**Kick-off: cordless vacuum lifter for curved glass**

Bus and train glaziers need a crane-hung vacuum lifting attachment that picks a curved pane off a flat stack, turns it upright and offers it to the body. Today that takes four people and straps. We expect to build 100 a year.

**Load**
- 150 kg, flat or curved: convex down to 1,200 mm radius, concave down to 2,500 mm. Curved panes are about 1.6 m along the curve.
- The tilt must carry 970 N m, our allowance for the deepest convex pane held upright.
- Level to upright in 75 s or less, ending within 5° of each without pushing.
- Gripping points must shift 40 mm each way across the pane, to miss bonded fittings.

**Safety (EN 13155)**
- Any single vacuum failure must leave twice the rated load held, level or upright.
- With power lost, the pane stays held for 5 minutes.
- Release needs both of the operator's hands.
- Every lifter is proof-loaded to twice its rating.

**Fit**
- Existing 300 kg hoists stay, so the lifter may weigh 120 kg at most.
- Hoist hook: mouth 25 mm, body and latch 50 mm wide.
- Parked and set for a flat pane, it fits 1,700 x 1,000 mm, 1,200 mm high.

**Power and surroundings**
- 12 V, no trailing cable or air line, recharged from a 230 V socket. Fifteen lifts per charge.
- Indoor halls, 5 to 40 °C, dusty and sometimes damp glass.

**Cost:** works cost of 6,000 euros.

**Who makes it:** we are a medium-sized lifting-gear firm with machining, fabrication and assembly. Regular suppliers cover castings, forgings, extrusions, plastics and rubber mouldings, springs, electronics and surface treatment.

# The design

**What must still hold when half the vacuum is gone**

The upright pane sets the cups, because there only friction carries it. Twice 150 kg is 2.94 kN. With a friction factor of 0.5, which wet glass must still prove, and 60 kPa of vacuum, the surviving cups need 2,940 / (0.5 x 60,000) = 0.098 m². Two independent circuits are the simplest way to survive any one failure.

Four large cups, two per circuit, would each need a 250 mm lip. On a 1,200 mm radius the glass falls away 125² / 2,400 = 6.5 mm under such a lip, and two survivors steady a pane badly. Eight cups need only 177 mm. I take a 192 mm lip, where the fall is 3.8 mm. Four of them hold 4 x 0.029 x 60,000 x 0.5 = 3.5 kN. Neighbouring cups go on different circuits, so each circuit keeps two outer and two inner cups on opposite diagonals.

**Turning the pane**

The tilt axis lies 347 mm above the glass. A flat pane upright asks 150 x 9.81 x 0.347 = 511 N m, and arms and cups add about 100. The brief's 970 N m governs.

A geared motor on the axis would need a shaft of about 37 mm at 100 MPa shear and a reducer of the 1 kN m class, with a brake. A bought linear actuator on a crank does the job with a self-locking screw. Its least lever is 92 mm, at the upright end, so 12 kN gives 1,104 N m. At 6 mm/s the 398 mm that I use of its 400 mm stroke takes 66 s, for a tilt from -17° to 95°.

The range exceeds 90° because the mast swings on the hook. Upright, the combined centre of mass lies roughly (150 x 347 + 58 x 180 - 47 x 90) / 255 = 230 mm in front of the axis. A bar straight above the axis would let everything lean by about 20°. I carry the bar forward on a nose, 135 mm in front of the axis. That leaves a swing of 8 or 9°, and the over-travel returns 5. A longer nose would meet a concave pane. A second pin behind the nose lets the lifter hang level for work without tilting.

The mast is two 10 mm plates swept back so that the raised arms pass. The tilt pin is 20 mm nominal, in bronze bushes. Actuator thrust and weight put about 6.2 kN on each end; with 18.5 mm between lug and bush centres that is 148 MPa in C45. The actuator's pins are worse off. At the crank, 6 kN acts over 22.5 mm on a 16 mm pin, or 340 MPa. At the head it acts over 29.5 mm, which would make 445 MPa, so that pin is 20 mm and sees 227. Both are quenched and tempered 42CrMo4.

**Following the curve**

The curve changes with the pane type, not with each lift. Four more actuators at an assumed 300 euros each would take a fifth of the cost aim before any wiring, so a spanner sets the curve. Each outer arm hinges on the inner arm, 242 mm from the middle, and swings 12° up or 20° down. A holder at its end turns another 15° either way. Together they reach radii of 1,000 mm convex and 2,000 mm concave.

Nothing shares load evenly between cups, so I let two outer cups carry twice the rating: 1.47 kN each. At 400 mm from the hinge that is 589 N m. An M12 swing bolt 77 mm above the hinge takes 7.6 kN, about 91 MPa, and a nut on each side of a slotted bulkhead sets and locks the angle. The inner arm is a 50 x 50 x 4 tube in S355. Beside its 30 mm hose hole it sees 854 N m and about 150 MPa.

Each arm hangs from a square sleeve that slides 50 mm either way on the crossbeam and is clamped by one M10 screw. Stems slide against light springs, 14 mm on the inner cups and 4 mm on the outer ones, and end in balls that let the cups swivel 15°.

**Making a hundred**

Castings would suit the ears and holders, but each shape needs its own pattern, spread over 100 lifters. Laser-cut plates, mostly of 8, 10 and 12 mm, and sawn square tube need only weld fixtures. Pin holes are reamed in line after welding, so distortion does not spoil the hinges. Pins, stems and guides are turned. Cups are the exception: 800 a year justify a mould, and NBR is cured directly onto an aluminium backing plate.

**Keeping vacuum, wires and arms apart**

Two folded-sheet cabinets flank the mast, electrics on the left and vacuum on the right. Their faces sit 12 mm behind the tilt axis, which leaves 6 mm to the swing bolts of fully raised arms. Each circuit has its own pump, check valve, tank, water trap and valve. The valves keep their position without current. The release buttons are 508 mm apart, one on each cabinet; one must be held for 2 s, and the other pressed with it.

Three cables cross through the hollow head tube. Two 8 mm hoses drop from the vacuum cabinet's floor, with slack for the tilt, to a distributor on the beam. From there the outer cups' hoses run inside the arms. Each of the eight lines has a shut-off valve.

Assembly starts with the coated weldments: bushes and beam, arms, outer arms and holders, cups, actuator, cabinets, then hoses and covers. Cover leads hang in loops, so a cover can be set aside for service. Before its proof load, each lifter hangs empty with its arms slid in and raised while the outer limit switch is set.

**Verdicts**

- Curves: met, 1,000 mm convex and 2,000 mm concave.
- Tilt moment: met as drawn, 1,104 N m at the worst lever. At the 102° asked for below, today's crank would leave a lever of 71.5 mm, or 858 N m against 970, so the crank must change too.
- Tilt time: met, 66 s at rated speed.
- Within 5° of level and upright: met by estimate for a flat pane, level and about 87°. Missed for a full-weight, strongly convex pane, which I estimate stops near 81° and needs a push. The tilt must run on to about 102°, which brings that pane to some 88° and a flat one to 94°; stroke, crank lever and arm clearance have to be worked out for that.
- Shift: met, 50 mm each way.
- Twice the load on one circuit: 3.5 kN against 2.94 on paper; friction to be tested. Handbooks give wet glass only 0.2 to 0.3: unless these cups prove 0.42 on it, their lips must grow, to 230 mm at 0.3 or 280 mm at 0.2, where the inner cups, now 274 mm apart, must also move outwards. Whether so large a lip seals on a 1,200 mm radius is to be tested. Neither larger lips nor the longer tilt is in the model below yet, and both hold up its release to the shop.
- Five minutes without power: to be tested.
- EN 13155 as a whole: to be tested.
- Two-handed release: met, at the cabinets only. One hand could span two release keys on the radio handset, so it has none, though the operator then has to let go of the pane from beside it.
- Proof load: to be tested. The actuator would hold 21 kN, so its static rating must be agreed; the steel parts that come nearest to their yield bear it on paper. With the deepest convex pane the crank tube sees 10.4 kN at 165 mm. A 4 mm wall would take 175 MPa plus 15 axial, and doubled, that passes the 355 MPa yield at the surface. The tube is therefore hot-finished with a 6.3 mm wall: 2 x 10,400 x 165 / 13,100 + 20 axial = 282 MPa doubled. A 16 mm head pin would see about 780 MPa, near the yield of quenched and tempered bar; at 20 mm it sees about 400, and the 16 mm crank pin about 590. The tilt pin then carries 12.2 kN on each end, or 290 MPa, and the 12 mm pin of each swing bolt 7,600 / 2 x 15.5 mm = 59 N m, or about 350 MPa. Normalised C45 yields from about 305, so both kinds are quenched and tempered, for at least 430. The M10 screw that carries each holder's link is under 6.7 kN. Overhung by 10 mm, it would see over 1,000 MPa once loose, so a yoke welded to the end plate holds its free end too. That leaves 6,700 x 10 x 15.5 / 25.5 = 41 N m, or about 650 MPa, which asks for a screw of class 10.9. Raised for a 2,000 mm concave radius, the outer cups stand 445 mm from the hinge. The bolt pins then see about 390 MPa and the link screws 760, which they bear, but the drilled trunnions see about 290. That is too near 305, so they must be quenched and tempered as well, which the model doesn't ask for yet.
- Mass: 92 kg estimated, though the masses used for the swing add up to 105; under 120 either way, to be weighed.
- Hook: met, a 22 mm bar with 62 mm between the ears.
- Parking space: met, 1,486 mm long, 898 mm wide with the arms out, 1,064 mm high.
- Fifteen lifts: 22 A for 133 s plus 8 A of pumps for a minute is 0.95 Ah a lift, so 14.2 of 24 Ah before standby; to be tested. At 22 A a lead battery yields only some 60% of its rating, about 14 Ah, and less at 5 °C: the mean current has to be worked out, and a larger battery fitted if it stays that high.
- 12 V and 230 V charging: met, with battery, pumps and a 3 A charger on board, so no cable or air line trails.
- Dust, damp and 5 to 40 °C: filters and traps are fitted, but the battery cabinet is vented and must not be hosed; to be tested.
- Cost: not costed; parts and hours have to be added up against the 6,000 euros. Hand-set curves, one bought actuator and laser-cut steelwork serve it.

Other trade-offs: the 6 mm arm clearance depends on the limit switch being set on every lifter. Concave panes at 2,000 mm radius are limited to about 1.6 m of arc by the sling. Nothing senses whether the hook is loaded, so safe release rests with the operator. That hazard stays open: load sensing at both the lifting bar and the second pin, which blocks the release while a pane hangs, has to be worked out.

design.py (build123d, millimetres) builds the pieces and their assembly, and ends with product, the parts list, where each made piece names the folder of its shop programs. Its other words: bodies: what moves as one, the first standing still; joins: how the copies of a body hold; joints: a tree, each at 0 in the pose drawn; stops: copies that meet at the end of a range; loops: pins that close a linkage; springs: their two ends; cables: drawn only; order: each copy with the way it comes from, and how far; show: about six seconds of the product at work; stands: false if it is held, hung or bolted down; mounted: what a wall, door or bench holds; carries: the load of its use; yearly: how many are made in a year; spec: the ratings, loads, sizes and flows of such a product; drives: what moves each axis; tools: tool points with their payload. Part 1 of 3:

FILE: design.py
"""Battery vacuum lifter for curved glass: 12 V, eight cups in two circuits, powered tilt, curve set by hand."""

import math
from contextlib import contextmanager
from functools import cache

from build123d import *


YEARLY = 100
PAYLOAD, VACUUM, TILT_LOAD = 150, 0.7, 970  # kg, bar, N m with the deepest convex pane upright
LEAD_IN = 0.5  # chamfer of bores and pins
PIN_PLAY = 0.06
HEAVY, MEDIUM, LIGHT = 12, 10, 8  # plate thicknesses
TUBE, TUBE_R = 50, 5
BEAM_WALL, ARM_WALL = 4, 3
CLIPS = {12: (11.5, 1.1, 1, 1.8, 3.3), 16: (15.2, 1.1, 1, 2.2, 3.7), 20: (19, 1.3, 1.2, 2.6, 4), 24: (22.9, 1.3, 1.2, 3, 4.4)}  # DIN 471: groove, its width, ring, back, lug
PIN_HEAD, PIN_COLLAR, PIN_TAIL = 3, 6, 4  # head's height, its diameter over the shank, length past the work
G18, G14 = (9.73, 0.907, 8.8), (13.16, 1.337, 11.8)  # ISO 228 G1/8 and G1/4: diameter, pitch, tap drill

# Crossbeam and crank
BEAM_L, BEAM_Z = 800, 270
BEAM_TOP = BEAM_Z + TUBE / 2
CAP_T = 3
CAP = TUBE - BEAM_WALL
TILT_Z, UPRIGHT = 347, 90
TILT_RANGE = (-17, 95)  # between the actuator's limit switches; what lies beyond 0 and 90 makes up for the mast's swing on the hook
TILT_PIN, BUSH_OD, BUSH_PRESS, BUSH_L, BUSH_FLANGE, BUSH_LIP = 20, 24, 0.05, 20, 30, 2
TILT_PLAY = 0.1  # leaves a running fit once the pin is plated and the pressed bushes have closed
LUG_X, LUG_R = 88, 20
TILT_PIN_Z = (-LUG_X - HEAVY - 3, LUG_X + HEAVY + 10)
KEEPER_T, KEEPER_BITE, KEEPER_PITCH, KEEPER_DROP = 5, 4, 24, 17  # keeper plate after DIN 15058
KEEPER_SLOT = (LUG_X + HEAVY - 0.5, LUG_X + HEAVY + KEEPER_T + 0.5)
CRANK_Y, CRANK_Z, CRANK_R, CRANK_END = 236, 428, 22, 275
CRANK_WEB_TOP = 400
CRANK_WALL, CRANK_CORNER = 6.3, 9.5  # hot-finished; a 4 mm wall would yield under the proof load
RIB_Y, RIB_KNEE, RIB_H, RIB_TOE = (-21, 100), (25, 40), 24, 4  # two ribs under the crank's root keep the crossbeam's section square

# Mast and head
MAST_HALF, MAST_FRONT, MAST_BACK, MAST_TOP = 70, 58, 136, 928
MAST_MID = (MAST_FRONT + MAST_BACK) / 2
CROSS_D, CROSS_BORE, CROSS_L = 30, 22, 171
HEAD, HEAD_WALL = 70, 4
HEAD_Z = MAST_TOP - HEAD / 2
CABLE_WAY = 32
EAR_HALF = 31
HOOK_BAR, HOOK_AT, NOSE_R = 22, (-135, 1022), 20  # on this bar the rated pane hangs level, and within 3 degrees of upright; a longer nose would meet a concave pane
SHACKLE_AT = (92, 1012)  # a sling on this pin lets the lifter hang level, empty or loaded, for work without tilting
WEB_Y, WEB_H = 118, 60
GUSSET = 36
CAB_SCREWS = [(y, z) for y in (78, 118) for z in (656, 714, 772)]
HANDLE_D, HANDLE_WALL, HANDLE_R, HANDLE_Y, HANDLE_Z = 20, 1.5, 50, (86, 340), (590, 743)  # a bow on the operator's side

# Tilt actuator
ACT_Y, ACT_Z = 192, 1045
ACT_PIN, ACT_EYE, ACT_ROD, ACT_TUBE, ACT_MOTOR = 16, 26, 30, 54, 62
EAR_PIN = 20  # in the head's ears, which stand wider apart than the crank's plates
ACT_SHUT, ACT_STROKE, ACT_FORCE, ACT_SPEED = 550, 400, 12000, 6
ACT_GEAR, ACT_NOSE, ACT_OFFSET, ACT_CAN = (22, 85), 525, 66, 130
ACT_ROD_FROM = 50  # drawn in, the rod ends this far under the upper pin
ACT_LEVER = 92  # its least distance from the tilt axis, at the end of its stroke
ACT_L = math.hypot(CRANK_Y - ACT_Y, CRANK_Z - ACT_Z)
# The outer limit switch is set on each lifter, hanging empty with its arms slid in and raised to their stops: the swing bolts come to rest 6 or more before the cabinets
ACT_OUT = (Vector(CRANK_Y, CRANK_Z - TILT_Z).rotate(Axis.Z, -TILT_RANGE[1]) - Vector(ACT_Y, ACT_Z - TILT_Z)).length  # pin to pin at that switch
SPACER_D = 28

# Arms
ARM_X, ARM_SLIDE = 298, 50
SLEEVE, SLEEVE_R, SLEEVE_L, SLEEVE_HOLE, CLAMP_SCREW = 60, 10, 50, 11, 35
SLEEVE_BORE, SLEEVE_CORNER = 50.8, 5.4  # milled to size: it passes the largest coated beam
STOP_X = [ARM_X + s * (SLEEVE_L / 2 + ARM_SLIDE + 3.5) for s in (1, -1)]  # outer stop on top, inner stop behind
ARM_Z = BEAM_Z - SLEEVE / 2 - TUBE / 2
ARM_TOP, ARM_BOTTOM = ARM_Z + TUBE / 2, ARM_Z - TUBE / 2
BOLT_PITCH, BOLT_TRAVEL, LINK_PITCH, LINK_TRAVEL = 1.75, 28, 1.5, 13
KNEE_Y, KNEE_PIN = 242, 16
KNEE_UP, KNEE_DOWN = 12, 20  # for radii down to 2000 concave and 1000 convex
KNEE_STOP_Z, KNEE_STOP_R = 250, 6  # a nose on each adjuster ear stops the raised arm, clear of the cabinets at full tilt
ARM_END = KNEE_Y + 24
BARREL_D, PIVOT_L = 22, 51
PIVOT_HOLE, WELD_CHAMFER = BARREL_D + 0.25, 2
CHEEK_HALF = 26
BOLT_Y, BOLT_Z, BOLT_PIN, BOLT_EYE, BOLT_L, FORK_HALF = 232, 292, 12, 14, 120, 15  # swing bolt DIN 444 M12
BULKHEAD_Y, BULKHEAD_TOP, SLOT = 295, 308, (283.5, 294)
WINDOW = (36, 248, 267)  # in the bulkhead; a bridge parts it from the slot and keeps the bolt there
CHEEK_TOP = 278  # the cheeks back the bulkhead up to the slot
HOSE_WINDOW = 40  # the hose bends freely through the knee
END_Y, END_W, END_TOP, END_BOTTOM = 460, 104, 252, 140
END_HOLES = [(x, z) for x in (-38, 38) for z in (194, 234)]
HOSE, HOSE_HOLE, HOSE_ENTRY, HOSE_ENTRY_Y = 8, 12, 30, 62
HOSE_X, HOSE_Z = -13, 199  # the hose's line through an outer arm
INNER_Y, INNER_IN, FOOT_Z, FOOT_W = 137, 75, 85, 70

# Holders
WRIST_Y, WRIST_Z, WRIST_PIN, WRIST_RANGE = END_Y - LIGHT / 2, 124, 12, 15  # hinge behind the end plate
HOLDER_W, HOLDER_FROM, HOLDER_TO, HOLDER_R, HOLDER_TAIL = 74, 516, 682, 28, 550
BARREL_L = HOLDER_W - 1
LINK_Y, LINK_Z, LINK_L = 497, 220, 105
TRUNNION, TRUNNION_FLATS, TRUNNION_SEAT, TRUNNION_HOLE = 24, 20, 24, 10.5
BOSS_D, ROD_END_W, ROD_END_H, ROD_END_THREAD = 24, 14, 43, 20
LINK_SHIM = 3
BOSS_L = LINK_Y - ROD_END_W / 2 - LINK_SHIM - END_Y - MEDIUM
YOKE_W, YOKE_H, YOKE_IN = 50, 25, BOSS_L + ROD_END_W + 2 * LINK_SHIM + 0.5  # holds the link screw's free end; the last 0.5 outlasts the welding
OUTER_Y = 642

# Stems and cups; heights are measured from the glass
STEM, STEM_TOP, STEM_THREAD_FROM = 16, 171, 129
INNER_TRAVEL, OUTER_TRAVEL = 14, 4  # on curved glass the outer stems splay, and may move only as far as the rubber gives sideways
STEM_FLATS, STEM_FLATS_Z = 13, (69, 79)  # a spanner holds the stem here while nut and elbow go on
STEM_BORE, STEM_BORE_TO = 6, 88
COLLAR, COLLAR_Z = 21.8, (82, 90)
BALL_D, BALL_Z, SWIVEL = 28, 50, 15
GUIDE_THREAD, GUIDE_PITCH, GUIDE_NECK, GUIDE_BORE, GUIDE_FLANGE, GUIDE_FLANGE_T = 27, 2, 24.4, 16.2, 45, 4
GUIDE_PINS, GUIDE_PIN_D = 18, 4  # holes for a pin spanner
INNER_SEAT, OUTER_SEAT, INNER_GUIDE_TOP = FOOT_Z + HEAVY, WRIST_Z + HEAVY / 2, 149
SPRING_OD, SPRING_WIRE, SPRING_COILS, SPRING_FREE, SPRING_TOP = 20, 1.6, 4.5, 44, 124  # coiled to EN 15800 grade 2, it stays clear of stem and guide
CUP_D, CUP_RIM_Z, LIP_D, LIP_EDGE, WAIST_D = 202, 16, 192, 0.5, 178
TREAD_Z, TREAD_SKIN, TREAD_R, TREAD_TIP, TREAD_ROOT = 14, 2, (23, 45, 67), 8, 12  # three rings bear the glass
AIR_WAY, AIR_WAYS = 4, 4  # notches across the rings
PLATE_D, PLATE_FACE_D, PLATE_Z, HUB_D, HUB_TOP = 148, 116, (32, 38, 48, 54), 50, 60
POCKETS, POCKET_R, POCKET_RIB, POCKET_DEPTH, POCKET_CORNER = 6, (29, 52), 6, 17, 4.5
GLAND_THREAD, GLAND_PITCH, GLAND_Z, GLAND_PINS, GLAND_PIN_D = 38, 1.5, (51.2, 63), 15, 3
SEAL_GROOVE, SEAL_FLOOR, SOCKET_D, PORT_D = 31.2, 48.6, 28.4, 10  # O-ring 28 x 2
FILTER_D, FILTER_T, FILTER_SEAT = 14, 2, 13.91

# Cabinets, hoods and pods
SHEET, BEND_R = 1.5, 1.5
CAB_W, CAB_D, CAB_H, CAB_LIP = 200, 135, 432, 20
CAB_FACE = 12  # behind the tilt axis; depths inside a cabinet are measured from this face
CAB_X, CAB_Z = MAST_HALF + MEDIUM + CAB_W / 2, MAST_TOP - CAB_H / 2
CAB_FLOOR = MAST_TOP - CAB_H
VENTS, VENT_L, VENT_W, VENT_PITCH, VENT_Z = 20, 62, 5, 15, 519
COVER_SCREWS = [(x, s * (CAB_H / 2 - 11)) for x in (-80, 80) for s in (-1, 1)]
HOOD_W, HOOD_BACK, HOOD_T = 190, 237, 2
HOODS = {-1: (-218, 65, -20), 1: (205, 58, 3)}  # left and right: origin and skew
HOOD_FOLD, EAVE_SLOPE = CAB_FACE - 2, 50  # the eaves are folded down, so that the raised holders pass over them at full tilt
EAVES = {-1: ((-361, 44), (-166, 68)), 1: ((172, 65), (362, 62))}  # their corners: x, and length down the slope
HOOD_HOLES = [(x, y) for x in (-10, 60) for y in (30, 105)]  # outward from the cabinet's middle, and from its face
METER_AT, METER, ISOLATOR_AT, ISOLATOR, ISOLATOR_BODY, ISOLATOR_SCREWS = (-40, 187), (56, 22), (42, 180), 62, 46, 48
DISPLAY_AT, DISPLAY, STOP_AT = (-4, 203), (30, 30), (48, 195)
POD_W, POD_L, POD_H, POD_FOOT, POD_Y, POD_SCREW = 146, 86, 55, 21, 184, 86  # guards the instruments' backs
BUTTON_HOLE, GAUGE_HOLE, GROMMET_HOLE, GLAND_HOLE, STUD_HOLE = 22.3, 52.5, 20, 16.5, 8
POD_CABLE_X, POD_CABLE_Z, LEAD_SLOT = -20, 892, 8  # the leads slip out by a slot, so cover and pod come off without unwiring

# Inside the cabinets and on their covers, x from each cabinet's middle
BATTERY, BATTERY_X, BATTERY_Y, BATTERY_BOOT = (181, 77, 167), -6, 3, 10
PAD_FREE, PAD_T = 6, 4  # foam under the straps, free and squeezed
PACKER, PACKER_AT = (50, 100, 13), (40, 580)  # keeps the battery off the screws in the wall
STRAP_X, STRAP_W, STRAP_T, STRAP_TAB, STRAP_SLOT = (-48, 44), 20, 2, 28, 12
STRAP_STUD_Y, STRAP_STUD_Z = BATTERY_Y + BATTERY[1] + 15 + STRAP_SLOT, CAB_FLOOR + SHEET + BATTERY[2] + PAD_T + 19
PANEL_W, PANEL_Z, PANEL_RISE, PANEL_FOOT = 170, (702, 920), 14, 20
PANEL_STUDS = [(x, z) for x in (-70, 70) for z in (PANEL_Z[0] + 8, PANEL_Z[1] - 8)]
BOARD, BOARD_T, BOARD_AT, BOARD_RISE = (112, 92), 1.6, (27, 850), 8
BOARD_HOLES = [(a * (BOARD[0] / 2 - 5), b * (BOARD[1] / 2 - 5)) for a in (-1, 1) for b in (-1, 1)]
PLUGS = {"supply": (37, 36), "circuit A": (22, -38), "circuit B": (-21, -38), "pump cabinet": (44, -24), "cover": (-25, 38), "meter": (2, 38), "contactor": (17, 38)}
PANEL_UNITS = {"Charger": ((-60, 834), (0, 57)), "Main fuse": ((-50, 742), (24, 0)), "Contactor": ((40, 776), (32, 0)), "Fuse block": ((40, 738), (32, 0))}  # middle, screw from it
RELEASE_AT, COLLAR_D, COLLAR_H = (74, 560), 34, 14  # one release button on each cabinet, two hands apart, each sunk in a collar
LEFT_CONTROLS = {"tilt up": (-50, 820), "suck": (0, 820), "tilt down": (50, 820), "lamp": (-25, 765), "buzzer": (25, 765), "release 1": (-RELEASE_AT[0], RELEASE_AT[1])}
RECEIVER, RECEIVER_AT, RECEIVER_LUG, RECEIVER_LEAD = (70, 90, 32), (25, 565), (42, 0), (25, 650)
HANDSET, HANDSET_AT, HANDSET_MAGNET = (50, 130, 30), (-30, 570), (32, 5)
INLET_AT, INLET, COVER_EARTH, WALL_EARTH = (0, 700), (27.1, 31.6), (45, 700), (98, 685)
RIGHT_CONTROLS = {"release 2": RELEASE_AT}
GAUGES_Z, BUTTON_DEPTH, LAMP_DEPTH = (745, 678), 37, 42
PUMP_SCREWS = [(x, z) for x in (-52, 52) for z in (518, 566)]  # their heads stand on the cabinet's face
PUMP_PLATE_W, PUMP_PLATE_Z, PUMP_PLATE_T, BUFFER_H = 170, (506, 646), 5, 20
CIRCUIT_X, PUMP_Z, PUMP_FEET = (-47, 47), 622, 33
TANK_D, TANK_WALL, TANK_Z, TANK_CAP, TANK_PORT_Z, TANK_BOSS_L = 60.3, 2, (720, 890), 8, 860, 14
TANK_FOOT, TANK_STUDS_Z = (30, 3), (704, 906)
TANK_Y = SHEET + TANK_FOOT[1] + TANK_D / 2
STACK_Y = 96  # valve, manifold and trap stand on this line
MANIFOLD, MANIFOLD_L, MANIFOLD_TOP, MANIFOLD_PORTS = 25, 60, 839, (17, 43)
STRIP_Z, STRIP_SCREWS, STRIP_WAYS, STRIP_PITCH, STRIP_H, PILLAR_H = 556, 42, 12, 6, 26, 55  # on pillars, proud of the pumps' motors
TRAP_PORT = (24, 30)  # the trap's inlet, beside and below its seat
FLOOR_HOSE_Y, FLOOR_GLAND = 113, (-15, 108)
DISTRIBUTOR, DISTRIBUTOR_X, GALLERY, GALLERY_Z = (120, 50, 25), 125, 13, 12
OUTLETS, DISTRIBUTOR_SCREWS = (-39, -13, 13, 39), (-52, 52)

X, Y, Z = Vector(1, 0, 0), Vector(0, 1, 0), Vector(0, 0, 1)
UP = (Align.CENTER, Align.CENTER, Align.MIN)
DOWN = (Align.CENTER, Align.CENTER, Align.MAX)


# ---------------------------------------------------------------- sketches that many pieces share


def joined(turns):
    """A sketch from (start, middle, end) of each corner, joined by straight lines."""
    with BuildSketch() as sketch:
        with BuildLine():
            for (a, m, b), (c, _, _) in zip(turns, turns[1:] + turns[:1]):
                if (a - b).length > 1e-6:
                    ThreePointArc(a, m, b)
                if (b - c).length > 1e-6:
                    Line(b, c)
        make_face()
    face = sketch.face()
    return face if face.normal_at().Z > 0 else -face


def outline(*corners):
    """A polygon of corners (x, y) or (x, y, radius)."""
    points, turns = [Vector(c[0], c[1]) for c in corners], []
    for k, p in enumerate(points):
        r = corners[k][2] if len(corners[k]) > 2 else 0
        u, v = (points[k - 1] - p).normalized(), (points[(k + 1) % len(points)] - p).normalized()
        half = math.radians(u.get_angle(v)) / 2
        turns.append((p + u * (r / math.tan(half)), p + (u + v).normalized() * (r / math.sin(half) - r), p + v * (r / math.tan(half))) if r else (p, p, p))
    return joined(turns)


def belt(*circles):
    """Tangents laid anticlockwise round circles (x, y, radius); a negative radius is hollow, 0 a corner."""
    ways = []
    for (x0, y0, r0), (x1, y1, r1) in zip(circles, circles[1:] + circles[:1]):
        ways.append(math.atan2(y1 - y0, x1 - x0) - math.acos((r0 - r1) / math.hypot(x1 - x0, y1 - y0)))
    turns = []
    for k, (x, y, r) in enumerate(circles):
        sweep = (ways[k] - ways[k - 1]) % math.tau - (math.tau if r < 0 else 0)
        turns.append(tuple(Vector(x + r * math.cos(a), y + r * math.sin(a)) for a in (ways[k - 1], ways[k - 1] + sweep / 2, ways[k])))
    return joined(turns)


def folded(path, t=SHEET, r=BEND_R):
    """The section of a sheet that is folded at right angles; it lies to the left of the path."""
    points = [Vector(*p) for p in path]
    ways = [(b - a).normalized() for a, b in zip(points, points[1:])]
    right, left = [(*path[0], 0)], [(*tuple(points[0] + Z.cross(ways[0]) * t)[:2], 0)]
    for p, a, b in zip(points[1:], ways, ways[1:]):
        q, inward = p + Z.cross(a + b) * t, a.cross(b).Z > 0
        right.append((p.X, p.Y, r + t * inward))
        left.append((q.X, q.Y, r + t * (not inward)))
    return outline(*right, path[-1], tuple(points[-1] + Z.cross(ways[-1]) * t)[:2], *left[::-1])


def box_section(size, wall, r):
    with BuildSketch() as section:
        RectangleRounded(size, size, r)
        RectangleRounded(size - 2 * wall, size - 2 * wall, r - wall, mode=Mode.SUBTRACT)
    return section.sketch


def turned(*profile, mode=Mode.ADD):
    """Revolves (radius, z) corners about z, in the piece that is being built."""
    revolve(Plane.XZ * outline(*profile), Axis.Z, mode=mode)


def reamed(d, t, *centres):
    """Through holes with a lead-in at both ends."""
    with Locations(*centres):
        Cylinder(d / 2, t, align=UP, mode=Mode.SUBTRACT)
        Cone(d / 2 + LEAD_IN, d / 2, LEAD_IN, align=UP, mode=Mode.SUBTRACT)
        with Locations((0, 0, t)):
            Cone(d / 2, d / 2 + LEAD_IN, LEAD_IN, align=DOWN, mode=Mode.SUBTRACT)


def at(x, y, z, up=Z, along=None):
    """A place whose z is up and whose x is along."""
    return Location(Plane((x, y, z), x_dir=along or (Y if abs(up.X) > 0.9 else X), z_dir=up))


def holes(d, depth, *places):
    """Plain holes from each place down its z."""
    with Locations(*places):
        Cylinder(d / 2, depth, align=DOWN, mode=Mode.SUBTRACT)


def drilled(d, depth, *places):
    """Blind holes from each place down its z, to the end of the full diameter, with the drill's point."""
    holes(d, depth, *places)
    with Locations(*[p * Pos(0, 0, -depth) for p in places]):
        Cone(0, d / 2, 0.3 * d, align=DOWN, mode=Mode.SUBTRACT)


def rod(d, length, *places):
    """Round stock from each place up its z."""
    with Locations(*places or [Location()]):
        Cylinder(d / 2, length, align=UP)


def block(x, y, z):
    """A box between pairs of limits."""
    with Locations((x[0], y[0], z[0])):
        Box(x[1] - x[0], y[1] - y[0], z[1] - z[0], align=(Align.MIN,) * 3)


def hexagon(flats, z, height):
    with BuildSketch(Plane.XY.offset(z)) as section:
        RegularPolygon(flats / 2, 6, major_radius=False)
    extrude(section.sketch, height)


# ---------------------------------------------------------------- mast


def make_mast_side():
    """Origin on the tilt axis; x to the back, y up."""
    top, boss = MAST_TOP - TILT_Z, 25
    with BuildPart() as side:
        extrude(belt((0, 0, boss), (MAST_BACK - 60, 80, 60), (MAST_BACK - 3, top - 3, 3), (MAST_FRONT + 3, top - 3, 3), (MAST_FRONT - 160, 175, -160)), MEDIUM)
        holes(CROSS_D + 0.4, MEDIUM, (0, 0, MEDIUM))
        holes(CABLE_WAY, MEDIUM, (MAST_MID, HEAD_Z - TILT_Z, MEDIUM))
        holes(9, MEDIUM, *[(y, z - TILT_Z, MEDIUM) for y, z in CAB_SCREWS])
    return side.part


def make_cross_tube():
    with BuildPart() as tube:
        rod(CROSS_D, CROSS_L)
        holes(CROSS_BORE, CROSS_L, (0, 0, CROSS_L))
        for end in (at(0, 0, CROSS_L), at(0, 0, 0, -Z)):
            drilled(BUSH_OD, BUSH_L + 3, end)
            with Locations(end):
                Cone(BUSH_OD / 2, BUSH_OD / 2 + LEAD_IN, LEAD_IN, align=DOWN, mode=Mode.SUBTRACT)
        holes(6, CROSS_D / 2, at(CROSS_D / 2, 0, CROSS_L / 2, X))  # grease nipple M6
    return tube.part


def make_head_tube():
    with BuildPart() as tube:
        extrude(box_section(HEAD, HEAD_WALL, TUBE_R + 1), 2 * MAST_HALF)
    return tube.part


def make_head_ear():
    """Origin on the middle of the head tube's top."""
    act, shackle, nose = [(y - MAST_MID, z - MAST_TOP) for y, z in ((ACT_Y, ACT_Z), SHACKLE_AT, HOOK_AT)]
    with BuildPart() as ear:
        extrude(belt((HEAD / 2, 0, 0), (HEAD / 2 + 66, 33, -62), (*act, 19), (-50, 412, -300), (*nose, NOSE_R), (-107, -3, -55), (-HEAD / 2 - 16, -40, 0), (-HEAD / 2, -40, 0), (-HEAD / 2, 0, 0)), MEDIUM)
        reamed(EAR_PIN, MEDIUM, act, shackle)
        holes(HOOK_BAR + 0.4, MEDIUM, (*nose, MEDIUM))
    return ear.part


def make_lifting_bar():
    with BuildPart() as bar:
        rod(HOOK_BAR, GRIPS["head"])
    return bar.part


HANDLE_REACH, HANDLE_SPAN = HANDLE_Y[1] - HANDLE_Y[0], HANDLE_Z[1] - HANDLE_Z[0]


def make_handle():
    """Origin on the end of the lower leg; x to the back, y up."""
    with BuildPart() as handle:
        with BuildLine() as bow:
            FilletPolyline((0, 0), (HANDLE_REACH, 0), (HANDLE_REACH, HANDLE_SPAN), (0, HANDLE_SPAN), radius=HANDLE_R)
        with BuildSketch(Plane.YZ):
            Circle(HANDLE_D / 2)
            Circle(HANDLE_D / 2 - HANDLE_WALL, mode=Mode.SUBTRACT)
        sweep(path=bow.wire())
    return handle.part


def make_head_web():
    with BuildPart() as web:
        extrude(outline((-EAR_HALF, 0), (EAR_HALF, 0), (EAR_HALF, WEB_H), (-EAR_HALF, WEB_H)), LIGHT)
    return web.part


def make_gusset():
    with BuildPart() as gusset:
        extrude(outline((0, 0), (GUSSET, 0), (GUSSET, 4), (4, GUSSET), (0, GUSSET)), LIGHT)
    return gusset.part


# ---------------------------------------------------------------- crossbeam and crank


def make_crossbeam():
    """z runs along the beam from its middle; x to the back, y up."""
    with BuildPart() as beam:
        extrude(box_section(TUBE, BEAM_WALL, TUBE_R + 1), BEAM_L / 2 - CAP_T, both=True)
        holes(4, BEAM_WALL, *[at(0, TUBE / 2, s * STOP_X[0], Y) for s in (-1, 1)])
        holes(4, BEAM_WALL, *[at(TUBE / 2, 0, z, X) for z in (STOP_X[1], -STOP_X[1], *(DISTRIBUTOR_X + x for x in DISTRIBUTOR_SCREWS))])
    return beam.part


def make_crank_tube():
    with BuildPart() as tube:
        extrude(box_section(TUBE, CRANK_WALL, CRANK_CORNER), CRANK_END - CAP_T - TUBE / 2)
        holes(5, CRANK_WALL, at(0, -TUBE / 2, CRANK_END / 2, -Y))  # vent
    return tube.part


def make_tube_cap():
    with BuildPart() as cap:
        with BuildSketch():
            RectangleRounded(CAP, CAP, 4)
        extrude(amount=CAP_T)
    return cap.part


def make_tilt_lug():
    foot = BEAM_TOP - TILT_Z
    with BuildPart() as lug:
        extrude(belt((-LUG_R - 2, foot, 0), (LUG_R + 2, foot, 0), (0, 0, LUG_R)), HEAVY)
        reamed(TILT_PIN, HEAVY, (0, 0))
    return lug.part


def make_keeper_lug():
    with BuildPart() as lug:
        add(make_tilt_lug())
        holes(5, HEAVY, *[(s * KEEPER_PITCH / 2, -KEEPER_DROP, HEAVY) for s in (-1, 1)])
    return lug.part


def make_keeper():
    top = KEEPER_BITE - TILT_PIN / 2 - 0.2
    with BuildPart() as keeper:
        extrude(outline((-20, top, 2), (-20, -KEEPER_DROP - 9, 2), (20, -KEEPER_DROP - 9, 2), (20, top, 2)), KEEPER_T)
        holes(5.5, KEEPER_T, *[(s * KEEPER_PITCH / 2, -KEEPER_DROP, KEEPER_T) for s in (-1, 1)])
    return keeper.part


def make_crank_plate():
    """Origin on the crank pin."""
    foot, back = BEAM_Z - 17 - CRANK_Z, CRANK_END - 8 - CRANK_Y
    with BuildPart() as plate:
        extrude(belt((-70, foot + 4, 4), (back - 4, foot + 4, 4), (0, 0, CRANK_R), (-CRANK_R - 40, foot + 85, -40), (-70, foot + 30, 4)), LIGHT)
        reamed(ACT_PIN, LIGHT, (0, 0))
    return plate.part


def make_crank_web():
    with BuildPart() as web:
        Box(TUBE, CRANK_WEB_TOP - BEAM_TOP, LIGHT, align=(Align.CENTER, Align.MIN, Align.MIN))
    return web.part


def make_crank_rib():
    """Origin under the crossbeam's middle; x runs back along the crank tube."""
    front, back = RIB_Y
    with BuildPart() as rib:
        extrude(outline((front, 0), (front, -RIB_TOE, 2), *[(y, -RIB_H, 10) for y in RIB_KNEE], (back, -RIB_TOE, 2), (back, 0)), HEAVY)
    return rib.part


# ---------------------------------------------------------------- pins and spacers; a pin's head bears on z = 0

GRIPS = {"knee": 2 * (CHEEK_HALF + LIGHT), "bolt": 2 * (FORK_HALF + LIGHT), "holder": HOLDER_W + 2 * LIGHT, "head": 2 * (EAR_HALF + MEDIUM), "crank": TUBE + 2 * LIGHT}
END_PLAY, SPACER_PLAY = 1, 0.5  # outlast the welding


def clip_pin(d, grip):
    r, groove, width, length = (d - PIN_PLAY) / 2, CLIPS[d][0] / 2, CLIPS[d][1], grip + END_PLAY + PIN_TAIL
    head, seat = (d + PIN_COLLAR) / 2, grip + END_PLAY
    with BuildPart() as pin:
        turned((0, -PIN_HEAD), (head - LEAD_IN, -PIN_HEAD), (head, LEAD_IN - PIN_HEAD), (head, 0), (r, 0), (r, seat), (groove, seat), (groove, seat + width),
               (r, seat + width), (r, length - 1), (r - 1, length), (0, length))
    return pin.part


def make_knee_pin():
    return clip_pin(KNEE_PIN, GRIPS["knee"])


def make_bolt_pin():
    return clip_pin(BOLT_PIN, GRIPS["bolt"])


def make_holder_pin():
    return clip_pin(WRIST_PIN, GRIPS["holder"])


def make_head_pin():
    return clip_pin(EAR_PIN, GRIPS["head"])


def make_crank_pin():
    return clip_pin(ACT_PIN, GRIPS["crank"])


def make_trunnion():
    with BuildPart() as trunnion:
        add(clip_pin(TRUNNION, GRIPS["holder"]))
        with Locations(*[(0, s * (TRUNNION_FLATS + TRUNNION) / 2, GRIPS["holder"] / 2) for s in (-1, 1)]):
            Box(2 * TRUNNION, TRUNNION, TRUNNION_SEAT, mode=Mode.SUBTRACT)  # seats for the link's nuts
        holes(TRUNNION_HOLE, TRUNNION, at(0, TRUNNION / 2, GRIPS["holder"] / 2, Y))
    return trunnion.part


def make_tilt_pin():
    """Origin in the middle."""
    r, (start, end) = (TILT_PIN - TILT_PLAY) / 2, TILT_PIN_Z
    with BuildPart() as pin:
        turned((0, start), (r - 1, start), (r, start + 1), (r, end - 1), (r - 1, end), (0, end))
        with Locations((0, KEEPER_BITE - TILT_PIN, KEEPER_SLOT[0])):
            Box(2 * TILT_PIN, TILT_PIN, KEEPER_SLOT[1] - KEEPER_SLOT[0], align=UP, mode=Mode.SUBTRACT)  # takes the keeper
    return pin.part


SPACERS = {"head": (SPACER_D, EAR_PIN + 0.25, EAR_HALF - ACT_EYE / 2 - SPACER_PLAY), "crank": (SPACER_D, ACT_PIN + 0.25, (TUBE - ACT_EYE) / 2 - SPACER_PLAY),
           "bolt": (18, BOLT_PIN + 0.2, FORK_HALF - BOLT_EYE / 2 - SPACER_PLAY)}  # outside, bore, length


def spacer(d, bore, length):
    with BuildPart() as ring:
        turned((bore / 2, 0), (d / 2, 0), (d / 2, length - LEAD_IN), (d / 2 - LEAD_IN, length), (bore / 2, length))
    return ring.part


def make_head_spacer():
    return spacer(*SPACERS["head"])


def make_crank_spacer():
    return spacer(*SPACERS["crank"])


def make_bolt_spacer():
    return spacer(*SPACERS["bolt"])


# ---------------------------------------------------------------- arms


def make_sleeve():
    with BuildPart() as sleeve:
        with BuildSketch():
            RectangleRounded(SLEEVE, SLEEVE, SLEEVE_R)
            RectangleRounded(SLEEVE_BORE, SLEEVE_BORE, SLEEVE_CORNER, mode=Mode.SUBTRACT)
        extrude(amount=SLEEVE_L / 2, both=True)
        holes(SLEEVE_HOLE, SLEEVE, at(SLEEVE / 2, 0, 0, X))  # the clamp screw passes the rear wall
    return sleeve.part


def make_inner_arm():
    """z runs along the arm from its middle; y up."""
    with BuildPart() as arm:
        extrude(box_section(TUBE, BEAM_WALL, TUBE_R + 1), ARM_END, both=True)
        holes(PIVOT_HOLE, TUBE, *[at(TUBE / 2, 0, s * KNEE_Y, X) for s in (-1, 1)])
        with Locations(*[at(t * TUBE / 2, 0, s * KNEE_Y, X * t) for s in (-1, 1) for t in (-1, 1)]):
            Cone(PIVOT_HOLE / 2, PIVOT_HOLE / 2 + WELD_CHAMFER, WELD_CHAMFER, align=DOWN, mode=Mode.SUBTRACT)  # takes the sleeve's weld, which is dressed flush
        holes(HOSE_ENTRY, BEAM_WALL, *[at(0, -TUBE / 2, s * HOSE_ENTRY_Y, -Y) for s in (-1, 1)])
    return arm.part


def make_pivot_sleeve():
    with BuildPart() as sleeve:
        rod(BARREL_D, PIVOT_L)
        reamed(KNEE_PIN, PIVOT_L, (0, 0))
    return sleeve.part


def make_hanger():
    with BuildPart() as hanger:
        extrude(box_section(TUBE, ARM_WALL, TUBE_R), ARM_BOTTOM - INNER_SEAT)
    return hanger.part


def make_foot():
    """Origin on the stem."""
    r, heel = FOOT_W / 2, INNER_IN + TUBE / 2 + 6
    with BuildPart() as foot:
        extrude(belt((0, 0, r), (heel - 6, 10 - r, 6), (heel - 6, r - 10, 6)), HEAVY)
        holes(GUIDE_THREAD, HEAVY, (0, 0, HEAVY))
        holes(36, HEAVY, (INNER_IN, 0, HEAVY))  # drains the hanger and saves weight
    return foot.part


def make_adjuster_ear():
    foot, raised = ARM_TOP - BOLT_Z, math.radians(KNEE_UP)
    nose = KNEE_Y + (BULKHEAD_Y - KNEE_Y - KNEE_STOP_R - (KNEE_STOP_Z - ARM_Z) * math.sin(raised)) / math.cos(raised)
    with BuildPart() as ear:
        extrude(belt((-42, foot, 0), (ARM_END - BOLT_Y, foot, 0), (nose - BOLT_Y, KNEE_STOP_Z - BOLT_Z, KNEE_STOP_R), (55, 5, -38), (0, 0, 15), (-52, -14, -34), (-42, foot + 5, 0)), LIGHT)
        reamed(BOLT_PIN, LIGHT, (0, 0))
    return ear.part


def make_arm_cheek():
    reach = BULKHEAD_Y - KNEE_Y
    with BuildPart() as cheek:
        extrude(belt((0, 0, 23), (reach, -TUBE / 2, 0), (reach, CHEEK_TOP - ARM_Z, 0)), LIGHT)
        reamed(KNEE_PIN, LIGHT, (0, 0))
    return cheek.part


def make_bulkhead():
    """Origin on the arm's middle line."""
    half, top, bottom = CHEEK_HALF + LIGHT, BULKHEAD_TOP - ARM_Z, -TUBE / 2 - 5
    with BuildPart() as plate:
        with BuildSketch():
            add(outline((-half, bottom, 3), (half, bottom, 3), (half, top, 20), (-half, top, 20)))
            with Locations((0, sum(SLOT) / 2 - ARM_Z)):
                SlotCenterToCenter(SLOT[1] - SLOT[0], BOLT_PIN + 1, rotation=90, mode=Mode.SUBTRACT)
            with Locations((0, sum(WINDOW[1:]) / 2 - ARM_Z)):
                RectangleRounded(WINDOW[0], WINDOW[2] - WINDOW[1], 5, mode=Mode.SUBTRACT)
            RectangleRounded(HOSE_WINDOW, HOSE_WINDOW, 6, mode=Mode.SUBTRACT)
        extrude(amount=MEDIUM)
    return plate.part


def make_outer_arm():
    with BuildPart() as arm:
        extrude(box_section(TUBE, ARM_WALL, TUBE_R), END_Y - BULKHEAD_Y - MEDIUM)
    return arm.part


def make_end_plate():
    half, top, waist, toe = END_W / 2, END_TOP - ARM_Z, END_HOLES[0][1] - ARM_Z, END_BOTTOM - ARM_Z
    with BuildPart() as plate:
        extrude(belt((0, toe + 28, 28), (half - 12, waist, 12), (half - 8, top - 8, 8), (8 - half, top - 8, 8), (12 - half, waist, 12)), MEDIUM)
        holes(13, MEDIUM, *[(x, z - ARM_Z, MEDIUM) for x, z in END_HOLES])
        reamed(HOSE_HOLE, MEDIUM, (HOSE_X, HOSE_Z - ARM_Z))
    return plate.part


def make_tapped_boss():
    """M10, for a link's screw or an arm's clamp screw."""
    with BuildPart() as boss:
        rod(BOSS_D, BOSS_L)
        holes(10, BOSS_L, (0, 0, BOSS_L))
    return boss.part


def make_link_yoke():
    """Origin on the end plate, on the link screw's line; y points outward."""
    half, leg, out = YOKE_W / 2, YOKE_W / 2 - LIGHT, YOKE_IN + MEDIUM
    with BuildPart() as yoke:
        extrude(outline((-half, 0), (-leg, 0), (-leg, YOKE_IN, 5), (leg, YOKE_IN, 5), (leg, 0), (half, 0), (half, out, 5), (-half, out, 5)), YOKE_H / 2, both=True)
        holes(10.2, MEDIUM, at(0, out, 0, Y))
    return yoke.part


def make_hinge_gusset():
    """Origin on the holder's hinge."""
    half, foot, top = HOLDER_W / 2 - 5, BARREL_D / 2, ARM_BOTTOM - WRIST_Z
    with BuildPart() as gusset:
        extrude(outline((-half, foot), (half, foot), (half, foot + 4), (12, top), (-12, top), (-half, foot + 4)), LIGHT)
    return gusset.part


def make_hinge_barrel():
    with BuildPart() as barrel:
        rod(BARREL_D, BARREL_L)
        reamed(WRIST_PIN, BARREL_L, (0, 0))
    return barrel.part


def make_holder():
    """Origin on the stem."""
    half, near, far = HOLDER_W / 2, HOLDER_FROM - OUTER_Y, HOLDER_TO - OUTER_Y
    with BuildPart() as holder:
        extrude(outline((-half, near), (half, near), (half, far, HOLDER_R), (-half, far, HOLDER_R)), HEAVY)
        holes(GUIDE_THREAD, HEAVY, (0, 0, HEAVY))
    return holder.part


def make_holder_cheek():
    link = LINK_Y - WRIST_Y
    with BuildPart() as cheek:
        extrude(belt((0, 0, 14), (link, 0, 20), (HOLDER_TAIL - WRIST_Y - 9, 0, 9), (link, 0, 20)), LIGHT)
        reamed(WRIST_PIN, LIGHT, (0, 0))
        reamed(TRUNNION, LIGHT, (link, 0))
    return cheek.part


# ---------------------------------------------------------------- stems and cups; origin on the glass

GUIDE_RELIEF, GUIDE_THREAD_L = 4, 8


def guide_room(travel):
    """The bores for collar and spring; the step between them stops the stem."""
    stop = COLLAR_Z[1] + travel
    return [(11.5, COLLAR_Z[0]), (11, COLLAR_Z[0] + LEAD_IN), (11, stop), (10.4, stop), (10.4, SPRING_TOP), (GUIDE_BORE / 2, SPRING_TOP)]


def guide(seat, top, travel):
    """The flange carries the load onto seat; the thread under it, set with threadlocker, only keeps the guide in the plate."""
    neck, thread, flange, crown = GUIDE_NECK / 2, GUIDE_THREAD / 2, GUIDE_FLANGE / 2, seat + GUIDE_FLANGE_T
    start = seat - GUIDE_RELIEF - GUIDE_THREAD_L
    tower = [(thread, crown), (thread, top - 1), (thread - 1, top)] if top > crown else []
    with BuildPart() as body:
        turned(*guide_room(travel)[::-1], (neck, COLLAR_Z[0]), (neck, start), (thread, start + thread - neck), (thread, seat - GUIDE_RELIEF), (neck, seat - GUIDE_RELIEF), (neck, seat),
               (flange, seat), (flange, crown - LEAD_IN), (flange - LEAD_IN, crown), *tower, (GUIDE_BORE / 2, top))
        holes(GUIDE_PIN_D, GUIDE_FLANGE_T, *[(s * GUIDE_PINS, 0, crown) for s in (-1, 1)])
    return body.part


def make_inner_guide():
    return guide(INNER_SEAT, INNER_GUIDE_TOP, INNER_TRAVEL)


def make_outer_guide():
    return guide(OUTER_SEAT, OUTER_SEAT + GUIDE_FLANGE_T, OUTER_TRAVEL)


def make_stem():
    r, ball = STEM / 2, BALL_D / 2
    with BuildPart() as stem:
        with Locations((0, 0, BALL_Z)):
            Sphere(ball)
        shoulder = ball * math.sqrt(0.5)
        turned((0, BALL_Z), (shoulder, BALL_Z + shoulder), (r, BALL_Z + 2 * shoulder - r), (r, COLLAR_Z[0]), (COLLAR / 2, COLLAR_Z[0]), (COLLAR / 2, COLLAR_Z[1]), (r, COLLAR_Z[1]),
               (r, STEM_TOP - 1.5), (r - 1.5, STEM_TOP), (0, STEM_TOP))
        with Locations(*[(0, s * (STEM_FLATS + STEM) / 2, STEM_FLATS_Z[0]) for s in (-1, 1)]):
            Box(2 * STEM, STEM, STEM_FLATS_Z[1] - STEM_FLATS_Z[0], align=UP, mode=Mode.SUBTRACT)
        holes(STEM_BORE, STEM_TOP, (0, 0, STEM_TOP))
        drilled(G18[2], STEM_TOP - STEM_BORE_TO, at(0, 0, STEM_TOP))
        holes(G18[0], 9, (0, 0, STEM_TOP))
    return stem.part


def make_spring():
    with BuildPart() as spring:
        rod(SPRING_OD, SPRING_TOP - COLLAR_Z[1])
        holes(SPRING_OD - 2 * SPRING_WIRE, SPRING_TOP, (0, 0, SPRING_TOP))
    return spring.part


SEAT_APEX = BALL_Z - (BALL_D / 2 + 0.03) * math.sqrt(2)  # the ball lies in a cone of 90 degrees
GLAND_APEX = BALL_Z + (BALL_D / 2 + 0.03) * 2  # and under one of 60
GLAND_LIP = 11.2
GLAND_MOUTH = STEM / 2 / math.cos(math.radians(SWIVEL)) + (GLAND_Z[1] - BALL_Z) * math.tan(math.radians(SWIVEL)) + 0.05  # stops the swivel
GLAND_ROOM = [(SOCKET_D / 2, GLAND_Z[0]), (SOCKET_D / 2, GLAND_APEX - SOCKET_D / 2 * math.sqrt(3)), (GLAND_LIP, GLAND_APEX - GLAND_LIP * math.sqrt(3)), (GLAND_MOUTH, GLAND_Z[1])]
SOCKET = [(GLAND_THREAD / 2, HUB_TOP), (GLAND_THREAD / 2, GLAND_Z[0]), (SEAL_GROOVE / 2, GLAND_Z[0]), (SEAL_GROOVE / 2, SEAL_FLOOR), (SOCKET_D / 2, SEAL_FLOOR),
          (SOCKET_D / 2, SEAT_APEX + SOCKET_D / 2), (PORT_D / 2, SEAT_APEX + PORT_D / 2)]
SOCKET_RELIEF = (GLAND_THREAD + 0.5, 2.5)
PLATE_SKIN = [(PLATE_D / 2, PLATE_Z[0]), (PLATE_D / 2, PLATE_Z[1]), (PLATE_FACE_D / 2, PLATE_Z[2]), (PLATE_FACE_D / 2, PLATE_Z[3]), (HUB_D / 2, PLATE_Z[3]),
              (HUB_D / 2, HUB_TOP - 1), (HUB_D / 2 - 1, HUB_TOP)]


def make_gland():
    r, (low, high) = GLAND_THREAD / 2, GLAND_Z
    with BuildPart() as gland:
        turned(*GLAND_ROOM[::-1], (r - 1, low), (r, low + 1), (r, high - 1), (r - 1, high))
        drilled(GLAND_PIN_D, 3, *[at(s * GLAND_PINS, 0, high) for s in (-1, 1)])
    return gland.part


def pocket():
    """One of the backing plate's pockets, about +x."""
    with BuildSketch() as sketch:
        Circle(POCKET_R[1])
        Circle(POCKET_R[0], mode=Mode.SUBTRACT)
        for s in (-1, 1):
            with Locations(Rot(0, 0, s * 180 / POCKETS) * Pos(0, s * (PLATE_D - POCKET_RIB) / 2)):
                Rectangle(2 * PLATE_D, PLATE_D, mode=Mode.SUBTRACT)
        fillet(sketch.vertices(), POCKET_CORNER)
    return sketch.face()


def make_backing_plate():
    under = PLATE_Z[0]
    with BuildPart() as plate:
        turned(*PLATE_SKIN, *SOCKET, (PORT_D / 2, under + FILTER_T), (FILTER_SEAT / 2, under + FILTER_T), (FILTER_SEAT / 2, under))
        holes(*SOCKET_RELIEF, (0, 0, GLAND_Z[0] + SOCKET_RELIEF[1]))
        one = pocket()
        for k in range(POCKETS):
            extrude(Pos(0, 0, PLATE_Z[3]) * Rot(0, 0, k * 360 / POCKETS) * one, POCKET_DEPTH, dir=-Z, mode=Mode.SUBTRACT)
    return plate.part


def make_cup_rubber():
    """The flared lip spreads on the glass until that lies on the tread."""
    rim, lip, waist, under = CUP_D / 2, LIP_D / 2, WAIST_D / 2, PLATE_Z[0]
    skin, tip, root = under - TREAD_SKIN, TREAD_TIP / 2, TREAD_ROOT / 2
    tread = [corner for r in TREAD_R[::-1] for corner in ((r + root, skin), (r + tip, TREAD_Z), (r - tip, TREAD_Z), (r - root, skin))]
    with BuildPart() as cup:
        turned((PLATE_FACE_D / 2, PLATE_Z[3] - 0.5), (79, 47, 14), (rim, CUP_RIM_Z + 3, 4), (rim, CUP_RIM_Z - 3, 1), (waist, CUP_RIM_Z - 4, 1), (lip, LIP_EDGE), (lip, 0), (lip - 1.2, 0),
               (waist - 3.5, CUP_RIM_Z - 4, 3), (waist - 4.5, skin + 3, 5), *tread, (FILTER_D, skin), (FILTER_D - 1, under), *PLATE_SKIN[:3])
        with Locations((0, 0, TREAD_Z)), PolarLocations(TREAD_R[1], AIR_WAYS):
            Box(TREAD_R[2] - TREAD_R[0] + TREAD_ROOT, AIR_WAY, AIR_WAY, align=UP, mode=Mode.SUBTRACT)
    return cup.part


# ---------------------------------------------------------------- sheet metal; a cabinet's x is the product's, its y runs down and its z to the back


def tray(width, length, depth, end_lip=0, side_foot=0):
    """An open box on z = 0, with lips turned in at its ends or feet turned out at its sides."""
    corner = BEND_R + SHEET
    for span, other, turn, lip in ((width, length, 0, side_foot), (length, width, 90, -end_lip)):
        half = span / 2
        path = [(half - corner, 0), (half, 0)] + ([(half, depth - SHEET * (lip > 0)), (half + lip, depth - SHEET * (lip > 0))] if lip else [(half, depth)])
        for way in (turn, turn + 180):
            extrude(Rot(0, 0, way) * (Plane.XZ * folded(path)), other / 2 - corner, both=True)
            with Locations(Rot(0, 0, way) * Pos(half - SHEET / 2, 0, corner)):
                Box(SHEET, other - 2 * SHEET - 0.4, depth - corner * (2 if lip else 1), align=UP)  # closes the corners
    Box(width - 2 * corner, length - 2 * corner, SHEET, align=UP)


def cabinet_shell(side):
    tray(CAB_W, CAB_H, CAB_D, end_lip=CAB_LIP)
    wall = -side * CAB_W / 2
    holes(9, SHEET, *[at(wall, CAB_Z - z, y - CAB_FACE, X * -side) for y, z in CAB_SCREWS])
    holes(GROMMET_HOLE, SHEET, at(wall, CAB_Z - HEAD_Z, MAST_MID - CAB_FACE, X * -side))
    holes(STUD_HOLE, SHEET, *[at(side * x, -CAB_H / 2, y, -Y) for x, y in HOOD_HOLES])
    holes(6.4, SHEET, *[(x, y, CAB_D) for x, y in COVER_SCREWS])


def make_battery_cabinet():
    with BuildPart() as cabinet:
        cabinet_shell(-1)
        with BuildSketch():
            with Locations(*[(0, CAB_Z - VENT_Z - k * VENT_PITCH) for k in range(VENTS)]):
                SlotOverall(VENT_L, VENT_W)
        extrude(amount=SHEET, mode=Mode.SUBTRACT)
        holes(GLAND_HOLE, SHEET, at(FLOOR_GLAND[0], CAB_H / 2, FLOOR_GLAND[1], Y))
    return cabinet.part


def make_pump_cabinet():
    with BuildPart() as cabinet:
        cabinet_shell(1)
        holes(6.6, SHEET, *[(x, CAB_Z - z, SHEET) for x, z in PUMP_SCREWS])
        holes(GROMMET_HOLE, SHEET, *[at(x, CAB_H / 2, FLOOR_HOSE_Y, Y) for x in CIRCUIT_X])
    return cabinet.part


def cover(openings):
    with BuildPart() as plate:
        with BuildSketch():
            RectangleRounded(CAB_W, CAB_H - 2, 3)
        extrude(amount=SHEET)
        holes(5.5, SHEET, *[(x, y, SHEET) for x, y in COVER_SCREWS])
        for d, (x, z) in [(GROMMET_HOLE, (POD_CABLE_X, POD_CABLE_Z)), *openings]:
            holes(d, SHEET, (x, CAB_Z - z, SHEET))
        with Locations((POD_CABLE_X, CAB_Z - POD_CABLE_Z)):
            Box(LEAD_SLOT, MAST_TOP - POD_CABLE_Z, SHEET, align=(Align.CENTER, Align.MAX, Align.MIN), mode=Mode.SUBTRACT)
    return plate.part


RECEIVER_SCREWS = [(RECEIVER_AT[0] + s * RECEIVER_LUG[0], RECEIVER_AT[1]) for s in (-1, 1)]


def make_battery_cover():
    with BuildPart() as plate:
        add(cover([(BUTTON_HOLE, p) for p in LEFT_CONTROLS.values()] + [(5.4, p) for p in RECEIVER_SCREWS] + [(GROMMET_HOLE, RECEIVER_LEAD)]))
        with Locations((INLET_AT[0], CAB_Z - INLET_AT[1])):
            Box(INLET[0] + 0.4, INLET[1] + 0.4, SHEET, align=UP, mode=Mode.SUBTRACT)  # IEC 60320 C14 inlet
    return plate.part


def make_pump_cover():
    return cover([(BUTTON_HOLE, p) for p in RIGHT_CONTROLS.values()] + [(GAUGE_HOLE, (0, z)) for z in GAUGES_Z])


def hood(side, window_at, window, openings):
    """Origin over the tilt axis, midway between the cabinets, on their tops."""
    x, y, skew = HOODS[side]
    on_hood, fold = Pos(x, y) * Rot(0, 0, skew), Pos(0, HOOD_FOLD, -HOOD_T)
    left, right = (x + s * HOOD_W / 2 / math.cos(math.radians(skew)) + (y - HOOD_FOLD) * math.tan(math.radians(skew)) for s in (-1, 1))
    back = [(*tuple((on_hood * Pos(s * HOOD_W / 2, HOOD_BACK)).position)[:2], 5) for s in (1, -1)]
    with BuildPart() as plate:
        with BuildSketch():
            add(outline((left, HOOD_FOLD), (right, HOOD_FOLD), *back))
            with Locations(on_hood * Pos(window_at)):
                Rectangle(window[0] + 0.4, window[1] + 0.4, mode=Mode.SUBTRACT)
        extrude(amount=HOOD_T)
        revolve(plate.faces().sort_by(Axis.Y)[0], Axis(fold.position, X), EAVE_SLOPE)
        with BuildSketch(fold * Rot(EAVE_SLOPE, 0, 0) * Pos(0, 0, HOOD_T)):
            add(outline((right, 0), (left, 0), *[(corner, -length, 3) for corner, length in EAVES[side]]))
        extrude(amount=HOOD_T)
        for d, p in [*openings, (4.5, (-POD_SCREW, POD_Y)), (4.5, (POD_SCREW, POD_Y))]:
            holes(d, HOOD_T, on_hood * Pos(*p, HOOD_T))
    return plate.part


ISOLATOR_HOLES = [(a * ISOLATOR_SCREWS / 2, b * ISOLATOR_SCREWS / 2) for a in (-1, 1) for b in (-1, 1)]


def make_left_hood():
    return hood(-1, METER_AT, METER, [(ISOLATOR_BODY + 1, ISOLATOR_AT), *[(4.5, (ISOLATOR_AT[0] + x, ISOLATOR_AT[1] + y)) for x, y in ISOLATOR_HOLES]])


def make_right_hood():
    return hood(1, DISPLAY_AT, DISPLAY, [(BUTTON_HOLE, STOP_AT)])


POD_CABLE = POD_CABLE_Z - MAST_TOP + POD_H


def make_pod():
    with BuildPart() as pod:
        tray(POD_W, POD_L, POD_H, side_foot=POD_FOOT)
        holes(5.4, SHEET, *[(s * POD_SCREW, 0, POD_H) for s in (-1, 1)])
        holes(GROMMET_HOLE, SHEET, at(POD_CABLE_X, -POD_L / 2, POD_CABLE, -Y))
        with Locations((POD_CABLE_X, -POD_L / 2, POD_CABLE)):
            Box(LEAD_SLOT, 2 * SHEET, POD_H, align=UP, mode=Mode.SUBTRACT)
    return pod.part

def make_battery_strap():
    """Origin on the cabinet's floor at its face; x to the back, y up."""
    back, top = BATTERY_Y + BATTERY[1] - SHEET, BATTERY[2] + PAD_T
    with BuildPart() as strap:
        extrude(folded([(0, top + STRAP_TAB), (0, top), (back, top), (back, 0), (back + STRAP_TAB + STRAP_SLOT, 0)], STRAP_T, STRAP_T), STRAP_W / 2, both=True)
        holes(STUD_HOLE, STRAP_T, at(STRAP_T, STRAP_STUD_Z - CAB_FLOOR - SHEET, 0, X))
        with BuildSketch(Plane.XZ), Locations((STRAP_STUD_Y - SHEET - STRAP_SLOT / 2, 0)):
            SlotCenterToCenter(STRAP_SLOT, STUD_HOLE)
        extrude(amount=-STRAP_T, mode=Mode.SUBTRACT)
    return strap.part


def unit_screws(name):
    (x, z), (dx, dz) = PANEL_UNITS[name]
    return [(x + s * dx, z + s * dz) for s in (-1, 1)]


def make_electric_panel():
    """Lies like the cabinet, from the inside of its face."""
    top, bottom, rise = CAB_Z - PANEL_Z[1], CAB_Z - PANEL_Z[0], PANEL_RISE - SHEET
    with BuildPart() as panel:
        extrude(Plane.YZ * folded([(top, 0), (top + PANEL_FOOT, 0), (top + PANEL_FOOT, rise), (bottom - PANEL_FOOT, rise), (bottom - PANEL_FOOT, 0), (bottom, 0)]), PANEL_W / 2, both=True)
        holes(STUD_HOLE, SHEET, *[(x, CAB_Z - z, SHEET) for x, z in PANEL_STUDS])
        holes(5.4, SHEET, *[(x, CAB_Z - z, PANEL_RISE) for name in PANEL_UNITS for x, z in unit_screws(name)])
        holes(4.2, SHEET, *[(BOARD_AT[0] + x, CAB_Z - BOARD_AT[1] + y, PANEL_RISE) for x, y in BOARD_HOLES])
    return panel.part


def make_relay_board():
    with BuildPart() as board:
        Box(*BOARD, BOARD_T, align=UP)
        holes(3.2, BOARD_T, *[(x, y, BOARD_T) for x, y in BOARD_HOLES])
    return board.part


PUMP_HOLES = [(x + s * PUMP_FEET, PUMP_Z + t * 12) for x in CIRCUIT_X for s, t in ((-1, -1), (1, 1))]
PILLARS = [(0, STRIP_Z + s * STRIP_SCREWS) for s in (-1, 1)]


def make_pump_plate():
    with BuildPart() as plate:
        with BuildSketch(), Locations((0, CAB_Z - sum(PUMP_PLATE_Z) / 2)):
            RectangleRounded(PUMP_PLATE_W, PUMP_PLATE_Z[1] - PUMP_PLATE_Z[0], 5)
        extrude(amount=PUMP_PLATE_T)
        holes(6.6, PUMP_PLATE_T, *[(x, CAB_Z - z, PUMP_PLATE_T) for x, z in PUMP_SCREWS])
        holes(4, PUMP_PLATE_T, *[(x, CAB_Z - z, PUMP_PLATE_T) for x, z in PUMP_HOLES + PILLARS])
    return plate.part


# ---------------------------------------------------------------- tanks and manifolds

TANK_L = TANK_Z[1] - TANK_Z[0]
TANK_CAP_D = TANK_D - 2 * TANK_WALL - 0.3


def make_tank_tube():
    with BuildPart() as tube:
        rod(TANK_D, TANK_L)
        holes(TANK_D - 2 * TANK_WALL, TANK_L, (0, 0, TANK_L))
        holes(BARREL_D + 0.25, TANK_D / 2, at(0, TANK_D / 2, TANK_PORT_Z - TANK_Z[0], Y))
    return tube.part


def make_tank_top():
    with BuildPart() as cap:
        rod(TANK_CAP_D, CAP_T)
    return cap.part


def make_tank_bottom():
    with BuildPart() as cap:
        rod(TANK_CAP_D, TANK_CAP)
        holes(G14[0], TANK_CAP, (0, 0, TANK_CAP))
    return cap.part


def make_tank_boss():
    with BuildPart() as boss:
        rod(BARREL_D, TANK_BOSS_L)
        holes(G14[0], TANK_BOSS_L, (0, 0, TANK_BOSS_L))
    return boss.part


def make_tank_foot():
    pitch = TANK_STUDS_Z[1] - TANK_STUDS_Z[0]
    with BuildPart() as foot:
        with BuildSketch():
            RectangleRounded(TANK_FOOT[0], pitch + 24, 5)
        extrude(amount=TANK_FOOT[1])
        holes(STUD_HOLE, TANK_FOOT[1], *[(0, s * pitch / 2, TANK_FOOT[1]) for s in (-1, 1)])
    return foot.part


PORT_DEPTH, PORT_THREAD, INLET_THREAD = 9, 7, 10
MANIFOLD_TAPS = [at(s * MANIFOLD / 2, 0, -z, X * s) for s in (1, -1) for z in MANIFOLD_PORTS]
MANIFOLD_BORE = 7


def make_manifold():
    """Hangs from z = 0: valve above, water trap below; pump switch, warning switch, gauge and display at its sides."""
    ends = at(0, 0, 0), at(0, 0, -MANIFOLD_L, -Z)
    with BuildPart() as manifold:
        Box(MANIFOLD, MANIFOLD, MANIFOLD_L, align=DOWN)
        holes(MANIFOLD_BORE, MANIFOLD_L, ends[0])
        drilled(G18[2], PORT_DEPTH, *ends, *MANIFOLD_TAPS)
        holes(G18[0], PORT_THREAD, *ends, *MANIFOLD_TAPS)
    return manifold.part


INLETS = [at(DISTRIBUTOR[0] / 2, -s * GALLERY, GALLERY_Z, X) for s in (1, -1)]
OUTLET_PLACES = [at(x, s * GALLERY, DISTRIBUTOR[2]) for x in OUTLETS for s in (-1, 1)]
GALLERY_L = DISTRIBUTOR[0] / 2 + OUTLETS[-1] + 5


def make_distributor():
    """One gallery for each circuit, with four outlets."""
    with BuildPart() as body:
        Box(*DISTRIBUTOR, align=UP)
        drilled(G14[2], GALLERY_L, *INLETS)
        holes(G14[0], INLET_THREAD, *INLETS)
        holes(G18[2], DISTRIBUTOR[2] - GALLERY_Z, *OUTLET_PLACES)
        holes(G18[0], PORT_THREAD, *OUTLET_PLACES)
        holes(4.5, DISTRIBUTOR[2], *[(x, 0, DISTRIBUTOR[2]) for x in DISTRIBUTOR_SCREWS])
    return body.part


# ---------------------------------------------------------------- standard parts


def screw(d, length, head, height, key, crown=0):
    """Socket screw; with crown, a button head that narrows to that diameter."""
    top = [(head / 2, 0.15 * height), (0.44 * head, 0.5 * height), (crown / 2, height)] if crown else [(head / 2, 0.9 * height), (head / 2 - 0.1 * height, height)]
    with BuildPart() as part:
        turned((0, -length), (d / 2 - 0.1 * d, -length), (d / 2, 0.1 * d - length), (d / 2, 0), (head / 2, 0), *top, (0, height))
        with BuildSketch(Plane.XY.offset(height)):
            RegularPolygon(key / 2, 6, major_radius=False)
        extrude(amount=-0.55 * height, mode=Mode.SUBTRACT)
    return part.part


def nut(d, flats, height, collar=0):
    with BuildPart() as part:
        hexagon(flats, 0, height)
        edge = min(0.06 * flats, height / 4)
        turned((0, 0), (flats / 2, 0), (0.6 * flats, edge), (0.6 * flats, height - edge), (flats / 2, height), (0, height), mode=Mode.INTERSECT)
        if collar:
            rod(0.92 * flats, collar, (0, 0, height))
        holes(d, height + collar, (0, 0, height + collar))
    return part.part


def ring(bore, d, height):
    with BuildPart() as part:
        rod(d, height)
        holes(bore, height, (0, 0, height))
    return part.part


def flanged(bore, d, length, flange, lip):
    """Flange on z = 0, shank below it."""
    with BuildPart() as part:
        turned((bore / 2, -length), (d / 2, -length), (d / 2, 0), (flange / 2, 0), (flange / 2, lip), (bore / 2, lip))
    return part.part
